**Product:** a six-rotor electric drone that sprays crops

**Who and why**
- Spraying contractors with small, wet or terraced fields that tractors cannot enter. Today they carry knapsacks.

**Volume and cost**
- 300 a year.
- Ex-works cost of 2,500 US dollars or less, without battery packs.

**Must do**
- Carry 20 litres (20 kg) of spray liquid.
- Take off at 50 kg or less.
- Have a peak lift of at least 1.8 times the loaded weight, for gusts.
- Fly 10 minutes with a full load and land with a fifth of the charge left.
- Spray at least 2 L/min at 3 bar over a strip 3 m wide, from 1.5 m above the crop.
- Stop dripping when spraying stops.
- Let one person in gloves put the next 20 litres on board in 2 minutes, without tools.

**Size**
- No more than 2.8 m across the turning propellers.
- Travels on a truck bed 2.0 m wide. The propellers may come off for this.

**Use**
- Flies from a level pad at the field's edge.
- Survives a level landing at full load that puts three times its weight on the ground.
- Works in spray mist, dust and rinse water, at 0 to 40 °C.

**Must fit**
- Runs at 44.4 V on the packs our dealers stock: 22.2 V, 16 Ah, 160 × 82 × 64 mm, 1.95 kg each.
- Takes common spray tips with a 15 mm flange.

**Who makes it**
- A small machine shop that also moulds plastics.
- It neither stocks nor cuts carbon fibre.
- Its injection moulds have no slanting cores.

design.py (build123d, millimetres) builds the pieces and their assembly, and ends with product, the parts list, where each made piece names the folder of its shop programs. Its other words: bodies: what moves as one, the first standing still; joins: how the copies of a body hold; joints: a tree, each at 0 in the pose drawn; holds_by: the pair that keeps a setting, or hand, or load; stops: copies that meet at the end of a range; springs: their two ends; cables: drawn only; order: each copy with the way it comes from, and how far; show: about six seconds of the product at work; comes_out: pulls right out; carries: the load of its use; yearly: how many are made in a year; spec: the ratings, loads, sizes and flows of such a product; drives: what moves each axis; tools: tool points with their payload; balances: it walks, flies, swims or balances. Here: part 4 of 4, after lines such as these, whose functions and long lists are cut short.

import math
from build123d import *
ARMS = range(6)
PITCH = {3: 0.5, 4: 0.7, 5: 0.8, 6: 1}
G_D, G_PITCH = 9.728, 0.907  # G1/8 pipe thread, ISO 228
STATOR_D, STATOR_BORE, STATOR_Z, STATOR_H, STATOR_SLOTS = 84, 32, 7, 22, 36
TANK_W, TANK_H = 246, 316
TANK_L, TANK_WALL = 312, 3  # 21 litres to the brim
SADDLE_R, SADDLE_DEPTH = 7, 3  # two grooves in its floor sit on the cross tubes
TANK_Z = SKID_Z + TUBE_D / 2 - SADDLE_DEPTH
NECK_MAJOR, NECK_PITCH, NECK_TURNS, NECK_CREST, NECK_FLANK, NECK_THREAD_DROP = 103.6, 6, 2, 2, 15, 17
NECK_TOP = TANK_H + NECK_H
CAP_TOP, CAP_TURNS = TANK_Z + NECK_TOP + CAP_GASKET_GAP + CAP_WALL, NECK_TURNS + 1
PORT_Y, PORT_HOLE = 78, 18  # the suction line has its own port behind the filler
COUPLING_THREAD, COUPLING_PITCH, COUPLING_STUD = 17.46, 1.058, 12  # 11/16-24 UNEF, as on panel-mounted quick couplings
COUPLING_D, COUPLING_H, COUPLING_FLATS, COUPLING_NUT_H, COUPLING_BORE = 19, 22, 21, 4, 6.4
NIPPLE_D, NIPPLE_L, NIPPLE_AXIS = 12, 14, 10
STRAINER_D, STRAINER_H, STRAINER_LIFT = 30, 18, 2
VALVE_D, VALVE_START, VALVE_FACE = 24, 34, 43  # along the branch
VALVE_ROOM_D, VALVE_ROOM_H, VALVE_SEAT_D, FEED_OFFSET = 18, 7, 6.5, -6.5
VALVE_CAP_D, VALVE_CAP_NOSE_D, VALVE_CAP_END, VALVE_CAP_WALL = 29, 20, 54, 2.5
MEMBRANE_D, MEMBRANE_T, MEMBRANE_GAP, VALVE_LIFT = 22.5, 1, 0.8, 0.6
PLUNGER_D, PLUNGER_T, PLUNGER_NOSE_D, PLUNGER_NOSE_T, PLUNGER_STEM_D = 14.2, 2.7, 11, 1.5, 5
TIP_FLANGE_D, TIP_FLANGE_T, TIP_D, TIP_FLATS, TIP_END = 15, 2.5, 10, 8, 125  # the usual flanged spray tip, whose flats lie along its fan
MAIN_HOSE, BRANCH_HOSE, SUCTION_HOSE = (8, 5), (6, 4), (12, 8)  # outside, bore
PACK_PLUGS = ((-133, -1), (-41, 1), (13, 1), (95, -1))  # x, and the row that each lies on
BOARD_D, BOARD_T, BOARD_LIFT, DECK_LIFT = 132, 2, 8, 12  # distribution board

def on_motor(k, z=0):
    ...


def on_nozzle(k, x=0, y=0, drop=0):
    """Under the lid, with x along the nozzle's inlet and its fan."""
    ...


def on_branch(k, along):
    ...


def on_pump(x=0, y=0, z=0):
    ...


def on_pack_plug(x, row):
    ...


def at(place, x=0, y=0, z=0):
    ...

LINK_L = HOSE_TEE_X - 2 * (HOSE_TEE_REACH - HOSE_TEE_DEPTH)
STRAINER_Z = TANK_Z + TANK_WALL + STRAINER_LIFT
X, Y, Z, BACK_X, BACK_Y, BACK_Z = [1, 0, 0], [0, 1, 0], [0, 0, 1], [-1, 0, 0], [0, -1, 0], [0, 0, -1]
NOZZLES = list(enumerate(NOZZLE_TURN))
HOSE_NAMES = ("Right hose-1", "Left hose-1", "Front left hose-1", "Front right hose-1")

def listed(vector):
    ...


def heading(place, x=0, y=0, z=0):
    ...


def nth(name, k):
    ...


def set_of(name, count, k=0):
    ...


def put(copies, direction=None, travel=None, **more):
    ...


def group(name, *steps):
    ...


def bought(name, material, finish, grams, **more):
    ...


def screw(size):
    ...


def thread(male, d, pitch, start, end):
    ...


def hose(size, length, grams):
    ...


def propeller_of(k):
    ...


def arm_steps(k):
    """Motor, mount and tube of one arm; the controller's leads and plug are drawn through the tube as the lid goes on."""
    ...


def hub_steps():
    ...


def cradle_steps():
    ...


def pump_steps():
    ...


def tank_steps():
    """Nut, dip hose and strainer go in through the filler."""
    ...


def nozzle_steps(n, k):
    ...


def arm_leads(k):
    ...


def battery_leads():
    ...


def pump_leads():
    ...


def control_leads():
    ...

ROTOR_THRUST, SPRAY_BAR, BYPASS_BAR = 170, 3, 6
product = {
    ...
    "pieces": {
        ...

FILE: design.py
        "Breather": bought("push-in tank breather with duckbill valve, for a 6 mm hole", "rubber EPDM", "black rubber", 2),
        "Strainer": bought("suction strainer, 50 mesh, for 8 mm hose", "PP", "white plastic", 6),
        "Tank coupling": bought("panel-mounted quick coupling with shut-off valve and thumb latch, 11/16-24, hose 8 mm", "acetal (POM)", "black plastic", 13,
                                threads=[thread(True, COUPLING_THREAD, COUPLING_PITCH, (0, 0, 0), (0, 0, -COUPLING_STUD))]),
        "Coupling nut": bought("panel nut 11/16-24", "acetal (POM)", "black plastic", 1, threads=[thread(False, COUPLING_THREAD, COUPLING_PITCH, (0, 0, 0), (0, 0, COUPLING_NUT_H))]),
        "Coupling gasket": bought("panel gasket 24 x 17.5 x 1.5", "rubber EPDM", "black rubber", 0.4),
        "Coupling elbow": bought("swivelling elbow insert for a quick coupling, with shut-off valve, hose 8 mm", "acetal (POM)", "black plastic", 6),
        "Dip hose": bought("EPDM hose 12 x 8, 280 long", "rubber EPDM", "black rubber", 20, tube=SUCTION_HOSE[0]),
        "Suction hose": bought("EPDM hose 12 x 8, 270 long", "rubber EPDM", "black rubber", 19, tube=SUCTION_HOSE[0]),
        **{name: bought("spring band hose clip, 12 mm", "stainless spring steel 301", "stainless steel", 1.5, flexible=True) for name in ("Hose clip", "Dip hose clip")},
        "Barbed elbow": bought("elbow hose barb fitting R1/8, hose 8 mm, acetal", "acetal (POM)", "black plastic", 3, threads=[thread(True, G_D, G_PITCH, (0, 0, 0), (0, 0, -7))]),
        "Outlet elbow": bought("push-in elbow G1/8, 8 mm tube, swivelling, 10 bar", "PBT", "black plastic", 14, threads=[thread(True, G_D, G_PITCH, (0, 0, 0), (0, 0, -6))]),
        "Nozzle fitting": bought("push-in pneumatic fitting M6, 6 mm tube, straight, 10 bar", "brass", "brass", 11, threads=[thread(True, 6, 1, (0, 0, 0), (0, 0, -5))]),
        "Main tee": bought("push-in tee, 8 mm tube, with screw lug, 10 bar", "acetal (POM)", "black plastic", 11),
        "Reducing tee": bought("push-in reducing tee, 8 to 6 mm tube, with screw lug, 10 bar", "acetal (POM)", "black plastic", 10),
        "Delivery hose": hose(MAIN_HOSE, 205, 7.5),
        "Link hose": hose(MAIN_HOSE, LINK_L, 1.4),
        "Right hose": hose(BRANCH_HOSE, 770, 14.5),
        "Left hose": hose(BRANCH_HOSE, 770, 14.5),
        "Front left hose": hose(BRANCH_HOSE, 890, 16.5),
        "Front right hose": hose(BRANCH_HOSE, 795, 15),
        "Tip screen": bought("nozzle screen, 100 mesh, 15 mm flange", "PP", "green plastic", 1),
        "Spray tip": bought("flat fan spray tip 110-015, 0.6 L/min at 3 bar", "acetal (POM)", "#1fa35a plastic", 1.6),
        "Lower standoff": bought("brass hexagon spacer M3 x 8, tapped through", "brass", "brass", 1.4, threads=[thread(False, 3, PITCH[3], (0, 0, 0), (0, 0, BOARD_LIFT))]),
        "Upper standoff": bought("brass hexagon spacer M3 x 12 with a 6 mm stud", "brass", "brass", 2.6, threads=[
            thread(False, 3, PITCH[3], (0, 0, DECK_LIFT), (0, 0, DECK_LIFT - 6)), thread(True, 3, PITCH[3], (0, 0, 0), (0, 0, -6))]),
        "Arm pin": {"bought": "ISO2338 4x8"},
        **{name: bought("slotted spring pin ISO 8752 3 x 16, heavy duty, 6.32 kN", "spring steel", "steel", 0.53, flexible=True) for name in ("Skid pin", "Foot pin")},
        "Rail pin": bought("slotted spring pin ISO 8752 3 x 14, heavy duty, 6.32 kN", "spring steel", "steel", 0.46, flexible=True),
        # Every screw in a metal thread is set in threadlocker, the speed controllers and their lids in thermal paste, and the barbed elbow in PTFE tape; these are no pieces here
        **{name: screw(size) for size, names in {
            "ISO7380 M3x5": ("Standoff screw",), "ISO7380 M3x6": ("Deck screw",), "ISO7380 M3x8": ("Lid screw", "Clamp screw"), "ISO7380 M3x10": ("Hanger screw",), "ISO7380 M3x18": ("Leg bolt",),
            "ISO7380 M3x20": ("Socket bolt", "Bracket bolt"), "ISO7380 M3x22": ("Foot bolt", "Tee bolt"), "ISO7380 M3x30": ("Nozzle bolt",), "ISO7380 M4x6": ("Mount key screw",),
            "ISO7380 M4x10": ("Lower plate screw", "Upper plate screw", "Mast screw"), "ISO7380 M4x20": ("Bracket screw",), "ISO7380 M5x10": ("Shaft screw",),
            "ISO7380 M5x55": ("Clamp bolt", "Leg screw"), "ISO4762 M3x16": ("Propeller screw",), "ISO4762 M4x10": ("Motor screw",), "ISO4762 M4x14": ("Root pinch screw", "Mount pinch screw"),
            "ISO10642 M3x12": ("Controller screw",), "ISO4026 M4x6": ("Stub screw",)}.items() for name in names},
        "Pump nut": {"bought": "ISO10511 M4"},
        "Clamp nut": {"bought": "ISO7040 M5"},
        **{name: {"bought": "ISO10511 M3"} for name in ("Foot nut", "Leg nut", "Socket nut", "Bracket nut", "Tee nut", "Nozzle nut")},
    },
    "bodies": {
        "frame": ["Lower plate-1"],
        **{f"rotor {k + 1}": [*[nth(name, k) for name in ("Motor bell", "Magnet ring", "Motor shaft", "Inner spacer", "Shaft washer", "Shaft screw", "Propeller washer")], propeller_of(k),
                              *set_of("Motor bearing inner ring", 2, k), *set_of("Propeller screw", 4, k)] for k in ARMS},
        "pump shaft": ["Pump armature-1"],
        "filler cap": ["Tank cap-1", "Cap gasket-1"],
        **{f"drip valve {n + 1}": [nth("Valve plunger", n)] for n, _ in NOZZLES},
    },
    "joins": [
        *[join for k in ARMS for join in (
            [nth("Arm", k), nth("Arm socket", k), "clamp"], [nth("Arm", k), nth("Motor mount", k), "clamp"],
            *[[nth("Arm pin", n), nth("Clamp half", n), "press"] for n in (k, 6 + k)],
            [nth("Cable bush", k), nth("Arm", k), "press"], [nth("Stator core", k), nth("Motor base", k), "glue"],
            [nth("Magnet ring", k), nth("Motor bell", k), "glue"], [nth("Motor shaft", k), nth("Motor bell", k), "press"],
            *[[ring, nth("Motor base", k), "press"] for ring in set_of("Motor bearing outer ring", 2, k)],
            [nth("Board socket", k), "Distribution board-1", "solder"], [nth("Arm plug", k), nth("Board socket", k), "press"])],
        *[join for n in range(4) for join in (
            [nth("Skid pin", n), nth("Skid tee", n), "press"], [nth("Skid pin", 4 + n), nth("Skid tee", n), "press"], [nth("Foot pin", n), nth("Foot tee", n), "press"],
            [nth("Rail pin", n), nth("Rail tee", n), "press"], [nth("Rail pin", 4 + n), nth("Rail tee", n), "press"], [nth("Foot sleeve", n), nth("Skid", n % 2), "press"],
            [nth("Pack plug", n), nth("Harness socket", n), "press"], [nth("Harness socket", n), nth("Battery pack", n), "rests"], [nth("Balance plug", n), "Upper plate-1", "rests"],
            [nth("Battery strap", n // 2), nth("Battery pack", n), "tie"])],
        *[join for n, k in NOZZLES for join in (
            [nth("Nozzle body", n), nth("Valve branch", n), "overmould"], [nth("Quick cap", n), nth("Nozzle body", n), "snap"],
            [nth("Tip seal", n), nth("Tip screen", n), "press"], [nth("Tip seal", n), nth("Quick cap", n), "press"],
            [HOSE_NAMES[n], nth("Nozzle fitting", n), "press"], [HOSE_NAMES[n], nth("Reducing tee", k in (0, 5)), "press"],
            *[[tie, held, "tie"] for tie in set_of("Hose tie", 2, n) for held in (nth("Arm", k), HOSE_NAMES[n])])],
        *[join for n in range(2) for join in (
            [nth("Battery strap", n), "Upper plate-1", "tie"], [nth("Pack spacer", n), "Battery tray-1", "glue"], [nth("Pack divider", n), "Battery tray-1", "glue"],
            [nth("Link hose", n), "Main tee-1", "press"], [nth("Link hose", n), nth("Reducing tee", n), "press"],
            ["Suction hose-1", ("Coupling elbow-1", "Barbed elbow-1")[n], "press"], [nth("Hose clip", n), "Suction hose-1", "clamp"],
            [nth("Controller tie", n), "Side rail-1", "tie"], [nth("Controller tie", n), "Controller case-1", "tie"],
            ["Black tank strap-1", nth("Buckle", n), "linked"], ["Red tank strap-1", nth("Buckle", n), "linked"],
            ["Black tank strap-1", nth("Upper leg", 2 * n), "tie"], ["Red tank strap-1", nth("Upper leg", 2 * n + 1), "tie"], ["Tank-1", nth("Cross tube", n), "rests"])],
        ["Black tank strap-1", "Tank-1", "tie"], ["Red tank strap-1", "Tank-1", "tie"], ["Breather-1", "Tank-1", "press"],
        ["Dip hose-1", "Tank coupling-1", "press"], ["Dip hose clip-1", "Dip hose-1", "clamp"], ["Strainer-1", "Dip hose-1", "press"],
        ["Delivery hose-1", "Outlet elbow-1", "press"], ["Delivery hose-1", "Main tee-1", "press"],
        ["Coupling elbow-1", "Tank coupling-1", "press"], ["Cap gasket-1", "Tank cap-1", "press"],
        ["Battery pad-1", "Upper plate-1", "rests"], ["Battery pad-1", "Battery tray-1", "glue"], ["Harness seal-1", "Battery tray-1", "glue"],
        *[[grommet, "Lower plate-1", "snap"] for grommet in set_of("Window grommet", 3)], ["Window grommet-4", "Upper plate-1", "snap"],
        ["Damping pad-1", "Controller deck-1", "glue"], ["Flight controller-1", "Damping pad-1", "glue"],
        ["Receiver-1", "Lower plate-1", "glue"], ["Status lamp-1", "Lower plate-1", "glue"], ["Satellite antenna-1", "Antenna mast-1", "glue"],

        ["Potting-1", "Pump board-1", "glue"], ["Potting-1", "Controller case-1", "glue"], ["Pump socket-1", "Distribution board-1", "solder"], ["Pump plug-1", "Pump socket-1", "press"],
    ],
    "joints": [
        *[{"name": f"rotor {k + 1}", "type": "hinge", "on": "frame", "moves": f"rotor {k + 1}", "at": listed(on_motor(k, STATOR_Z).position), "axis": Z if k % 2 else BACK_Z} for k in ARMS],
        {"name": "pump", "type": "hinge", "on": "frame", "moves": "pump shaft", "at": listed(on_pump().position), "axis": Z},
        {"name": "filler cap", "type": "screw", "on": "frame", "moves": "filler cap", "at": [0, 0, TANK_Z + NECK_TOP - NECK_THREAD_DROP + NECK_PITCH], "axis": Z, "pitch": NECK_PITCH,
         "range": [0, 360 * CAP_TURNS], "comes_out": True, "holds_by": ["Cap gasket-1", "Tank-1"]},
        *[{"name": f"drip valve {n + 1}", "type": "slide", "on": "frame", "moves": f"drip valve {n + 1}", "at": listed(on_branch(k, VALVE_FACE + MEMBRANE_T).position),
           "axis": heading(on_branch(k, 0), z=1), "range": [0, VALVE_LIFT], "holds_by": "load"} for n, k in NOZZLES],
    ],
    "stops": [{"joint": f"drip valve {n + 1}", "at": end, "between": [nth("Valve plunger", n), nth(name, n)]} for n, _ in NOZZLES for end, name in ((0, "Valve membrane"), (VALVE_LIFT, "Valve cap"))],
    "springs": [{"copy": nth("Valve spring", n), "from": [f"drip valve {n + 1}", listed(on_branch(k, VALVE_FACE + MEMBRANE_T + PLUNGER_T).position)],
                 "to": ["frame", listed(on_branch(k, VALVE_CAP_END - VALVE_CAP_WALL).position)]} for n, k in NOZZLES],
    "drives": [
        *[{"joint": f"rotor {k + 1}", "by": [nth("Stator core", k), nth("Magnet ring", k)], "rated": 3.67, "peak": 5.6, "speed": 34560} for k in ARMS],
        {"joint": "pump", "by": ["Pump motor-1", "Pump armature-1"], "rated": 0.1, "peak": 0.45, "speed": 21000},
    ],
    "tools": [{"on": "Tank-1", "at": [0, 0, TANK_Z + TANK_H / 2], "payload_kg": 20}],
    "balances": True,
    "carries": [{"on": ["Tank-1"], "newtons": 200}],
    # Rails
    #   44.4 V: two strings of two 6S packs, each string through a 125 A fuse, two 150 A QS8 plugs and 8 AWG leads to the distribution board;
    #   5 V, 3 A: step-down converter on the distribution board, for flight controller, receiver, antenna, lamp and the spare lead.
    #   12 V, 20 A: step-down module on the pump board, fed through a 7 A fuse and an XT30 plug on the distribution board; the pump takes 4.6 A, and 15 A at its peak.
    # Motors
    #   Each rotor: an 80 A controller, set to hold the current to 70 A without cutting out, on the finned lid of its mount, fed by an XT90 and two 10 AWG leads in the arm, with one signal lead from the flight controller
    #   and three phase leads of sleeved winding wire. It senses back EMF and brakes electrically, so there is no encoder and no brake.
    #   Pump: a MOSFET with a flyback diode on the pump board, two 16 AWG leads, and one signal lead from the receiver; off without a signal.
    # Sensors
    #   Gyros, accelerometers and barometer are in the flight controller; antenna with compass, receiver and lamp each have one lead to it,
    #   and so has the divider that reports the packs' voltage.
    # Stop
    #   The radio's disarm switch cuts the rotors, and its spray switch the pump. A lost signal stops the pump; that or a low pack lands the aircraft.
    #   Pulling the pack plugs takes the power off everything.
    "cables": [*[cable for k in ARMS for cable in arm_leads(k)], *battery_leads(), *pump_leads(), *control_leads()],
    "order": [
        *cradle_steps(), put("@cradle"), *pump_steps(),
        *[step for k in ARMS for step in arm_steps(k)], *hub_steps(), put("@hub", Z, 40), put(set_of("Leg screw", 4), Z, 60),
        *[step for n, k in NOZZLES for step in nozzle_steps(n, k)],
        put(["Delivery hose-1", *HOSE_NAMES], in_place="threaded"), put(set_of("Hose tie", 8), in_place="tied"), put("Accessory plug-1", X, 20),
        *tank_steps(), put("@tank", path=[[0, 0, SADDLE_DEPTH + 1], [0, -TANK_L, 0]]),  # it goes in and out between the front legs
        put("Black tank strap-1", in_place="tied"), put(set_of("Buckle", 2), in_place="threaded"), put("Red tank strap-1", in_place="tied"),
        put("Coupling elbow-1", Z, NIPPLE_L + 2), put("Suction hose-1", in_place="threaded"), put(set_of("Hose clip", 2), in_place="threaded"),
        group("tray", put("Battery tray-1"), put("Battery pad-1", BACK_Z, 10), put([*set_of("Pack spacer", 2), *set_of("Pack divider", 2)], Z, 10)),
        put("@tray", Z, 10), put("Harness seal-1", Z, 10), put(set_of("Battery pack", 4), Z, 60), put(set_of("Battery strap", 2), in_place="tied"),
        put(set_of("Balance plug", 4), Z, 10), put(set_of("Harness socket", 4), Z, 10), put(set_of("String fuse", 2), Z, 10),
        *[put(nth("Pack plug", n), heading(on_pack_plug(*plug), x=1), 12) for n, plug in enumerate(PACK_PLUGS)],
        put([propeller_of(k) for k in ARMS], Z, 20), put(set_of("Propeller washer", 6), Z, 10), put(set_of("Propeller screw", 24), Z, 20),
    ],
    "show": [
        {"move": {f"rotor {k + 1}": 360 for k in ARMS}, "seconds": 1.5},
        {"move": {**{f"rotor {k + 1}": 1080 for k in ARMS}, "pump": 360, **{f"drip valve {n + 1}": VALVE_LIFT for n, _ in NOZZLES}}, "seconds": 1.5, "steady": True},
        {"move": {**{f"rotor {k + 1}": 2880 for k in ARMS}, "pump": 1800}, "seconds": 3, "steady": True},
    ],
    "spec": {
        "grams": 24100,
        "volts": 44.4,
        "loads": [{"on": "Motor mount-1", "newtons": ROTOR_THRUST, "way": Z, "at": listed(on_motor(0).position)},
                  {"in": "Tank-1", "bar": 0.03}, {"in": "Pump head-1", "bar": BYPASS_BAR}],  # the tank is vented, and bears only its own head of water
        "flows": [  # from the strainer to the room of an anti-drip valve, and from that valve's seat to the tip
            {"of": "water", "bar": SPRAY_BAR, "in": [0, PORT_Y, STRAINER_Z + STRAINER_H + 5], "out": listed(at(on_branch(0, VALVE_FACE - 3), FEED_OFFSET)), "bore": 2},
            {"of": "water", "bar": SPRAY_BAR, "in": listed(on_branch(0, VALVE_FACE - 3).position), "out": listed(on_nozzle(0, drop=TIP_END - 5).position), "bore": 1}],
    },
}
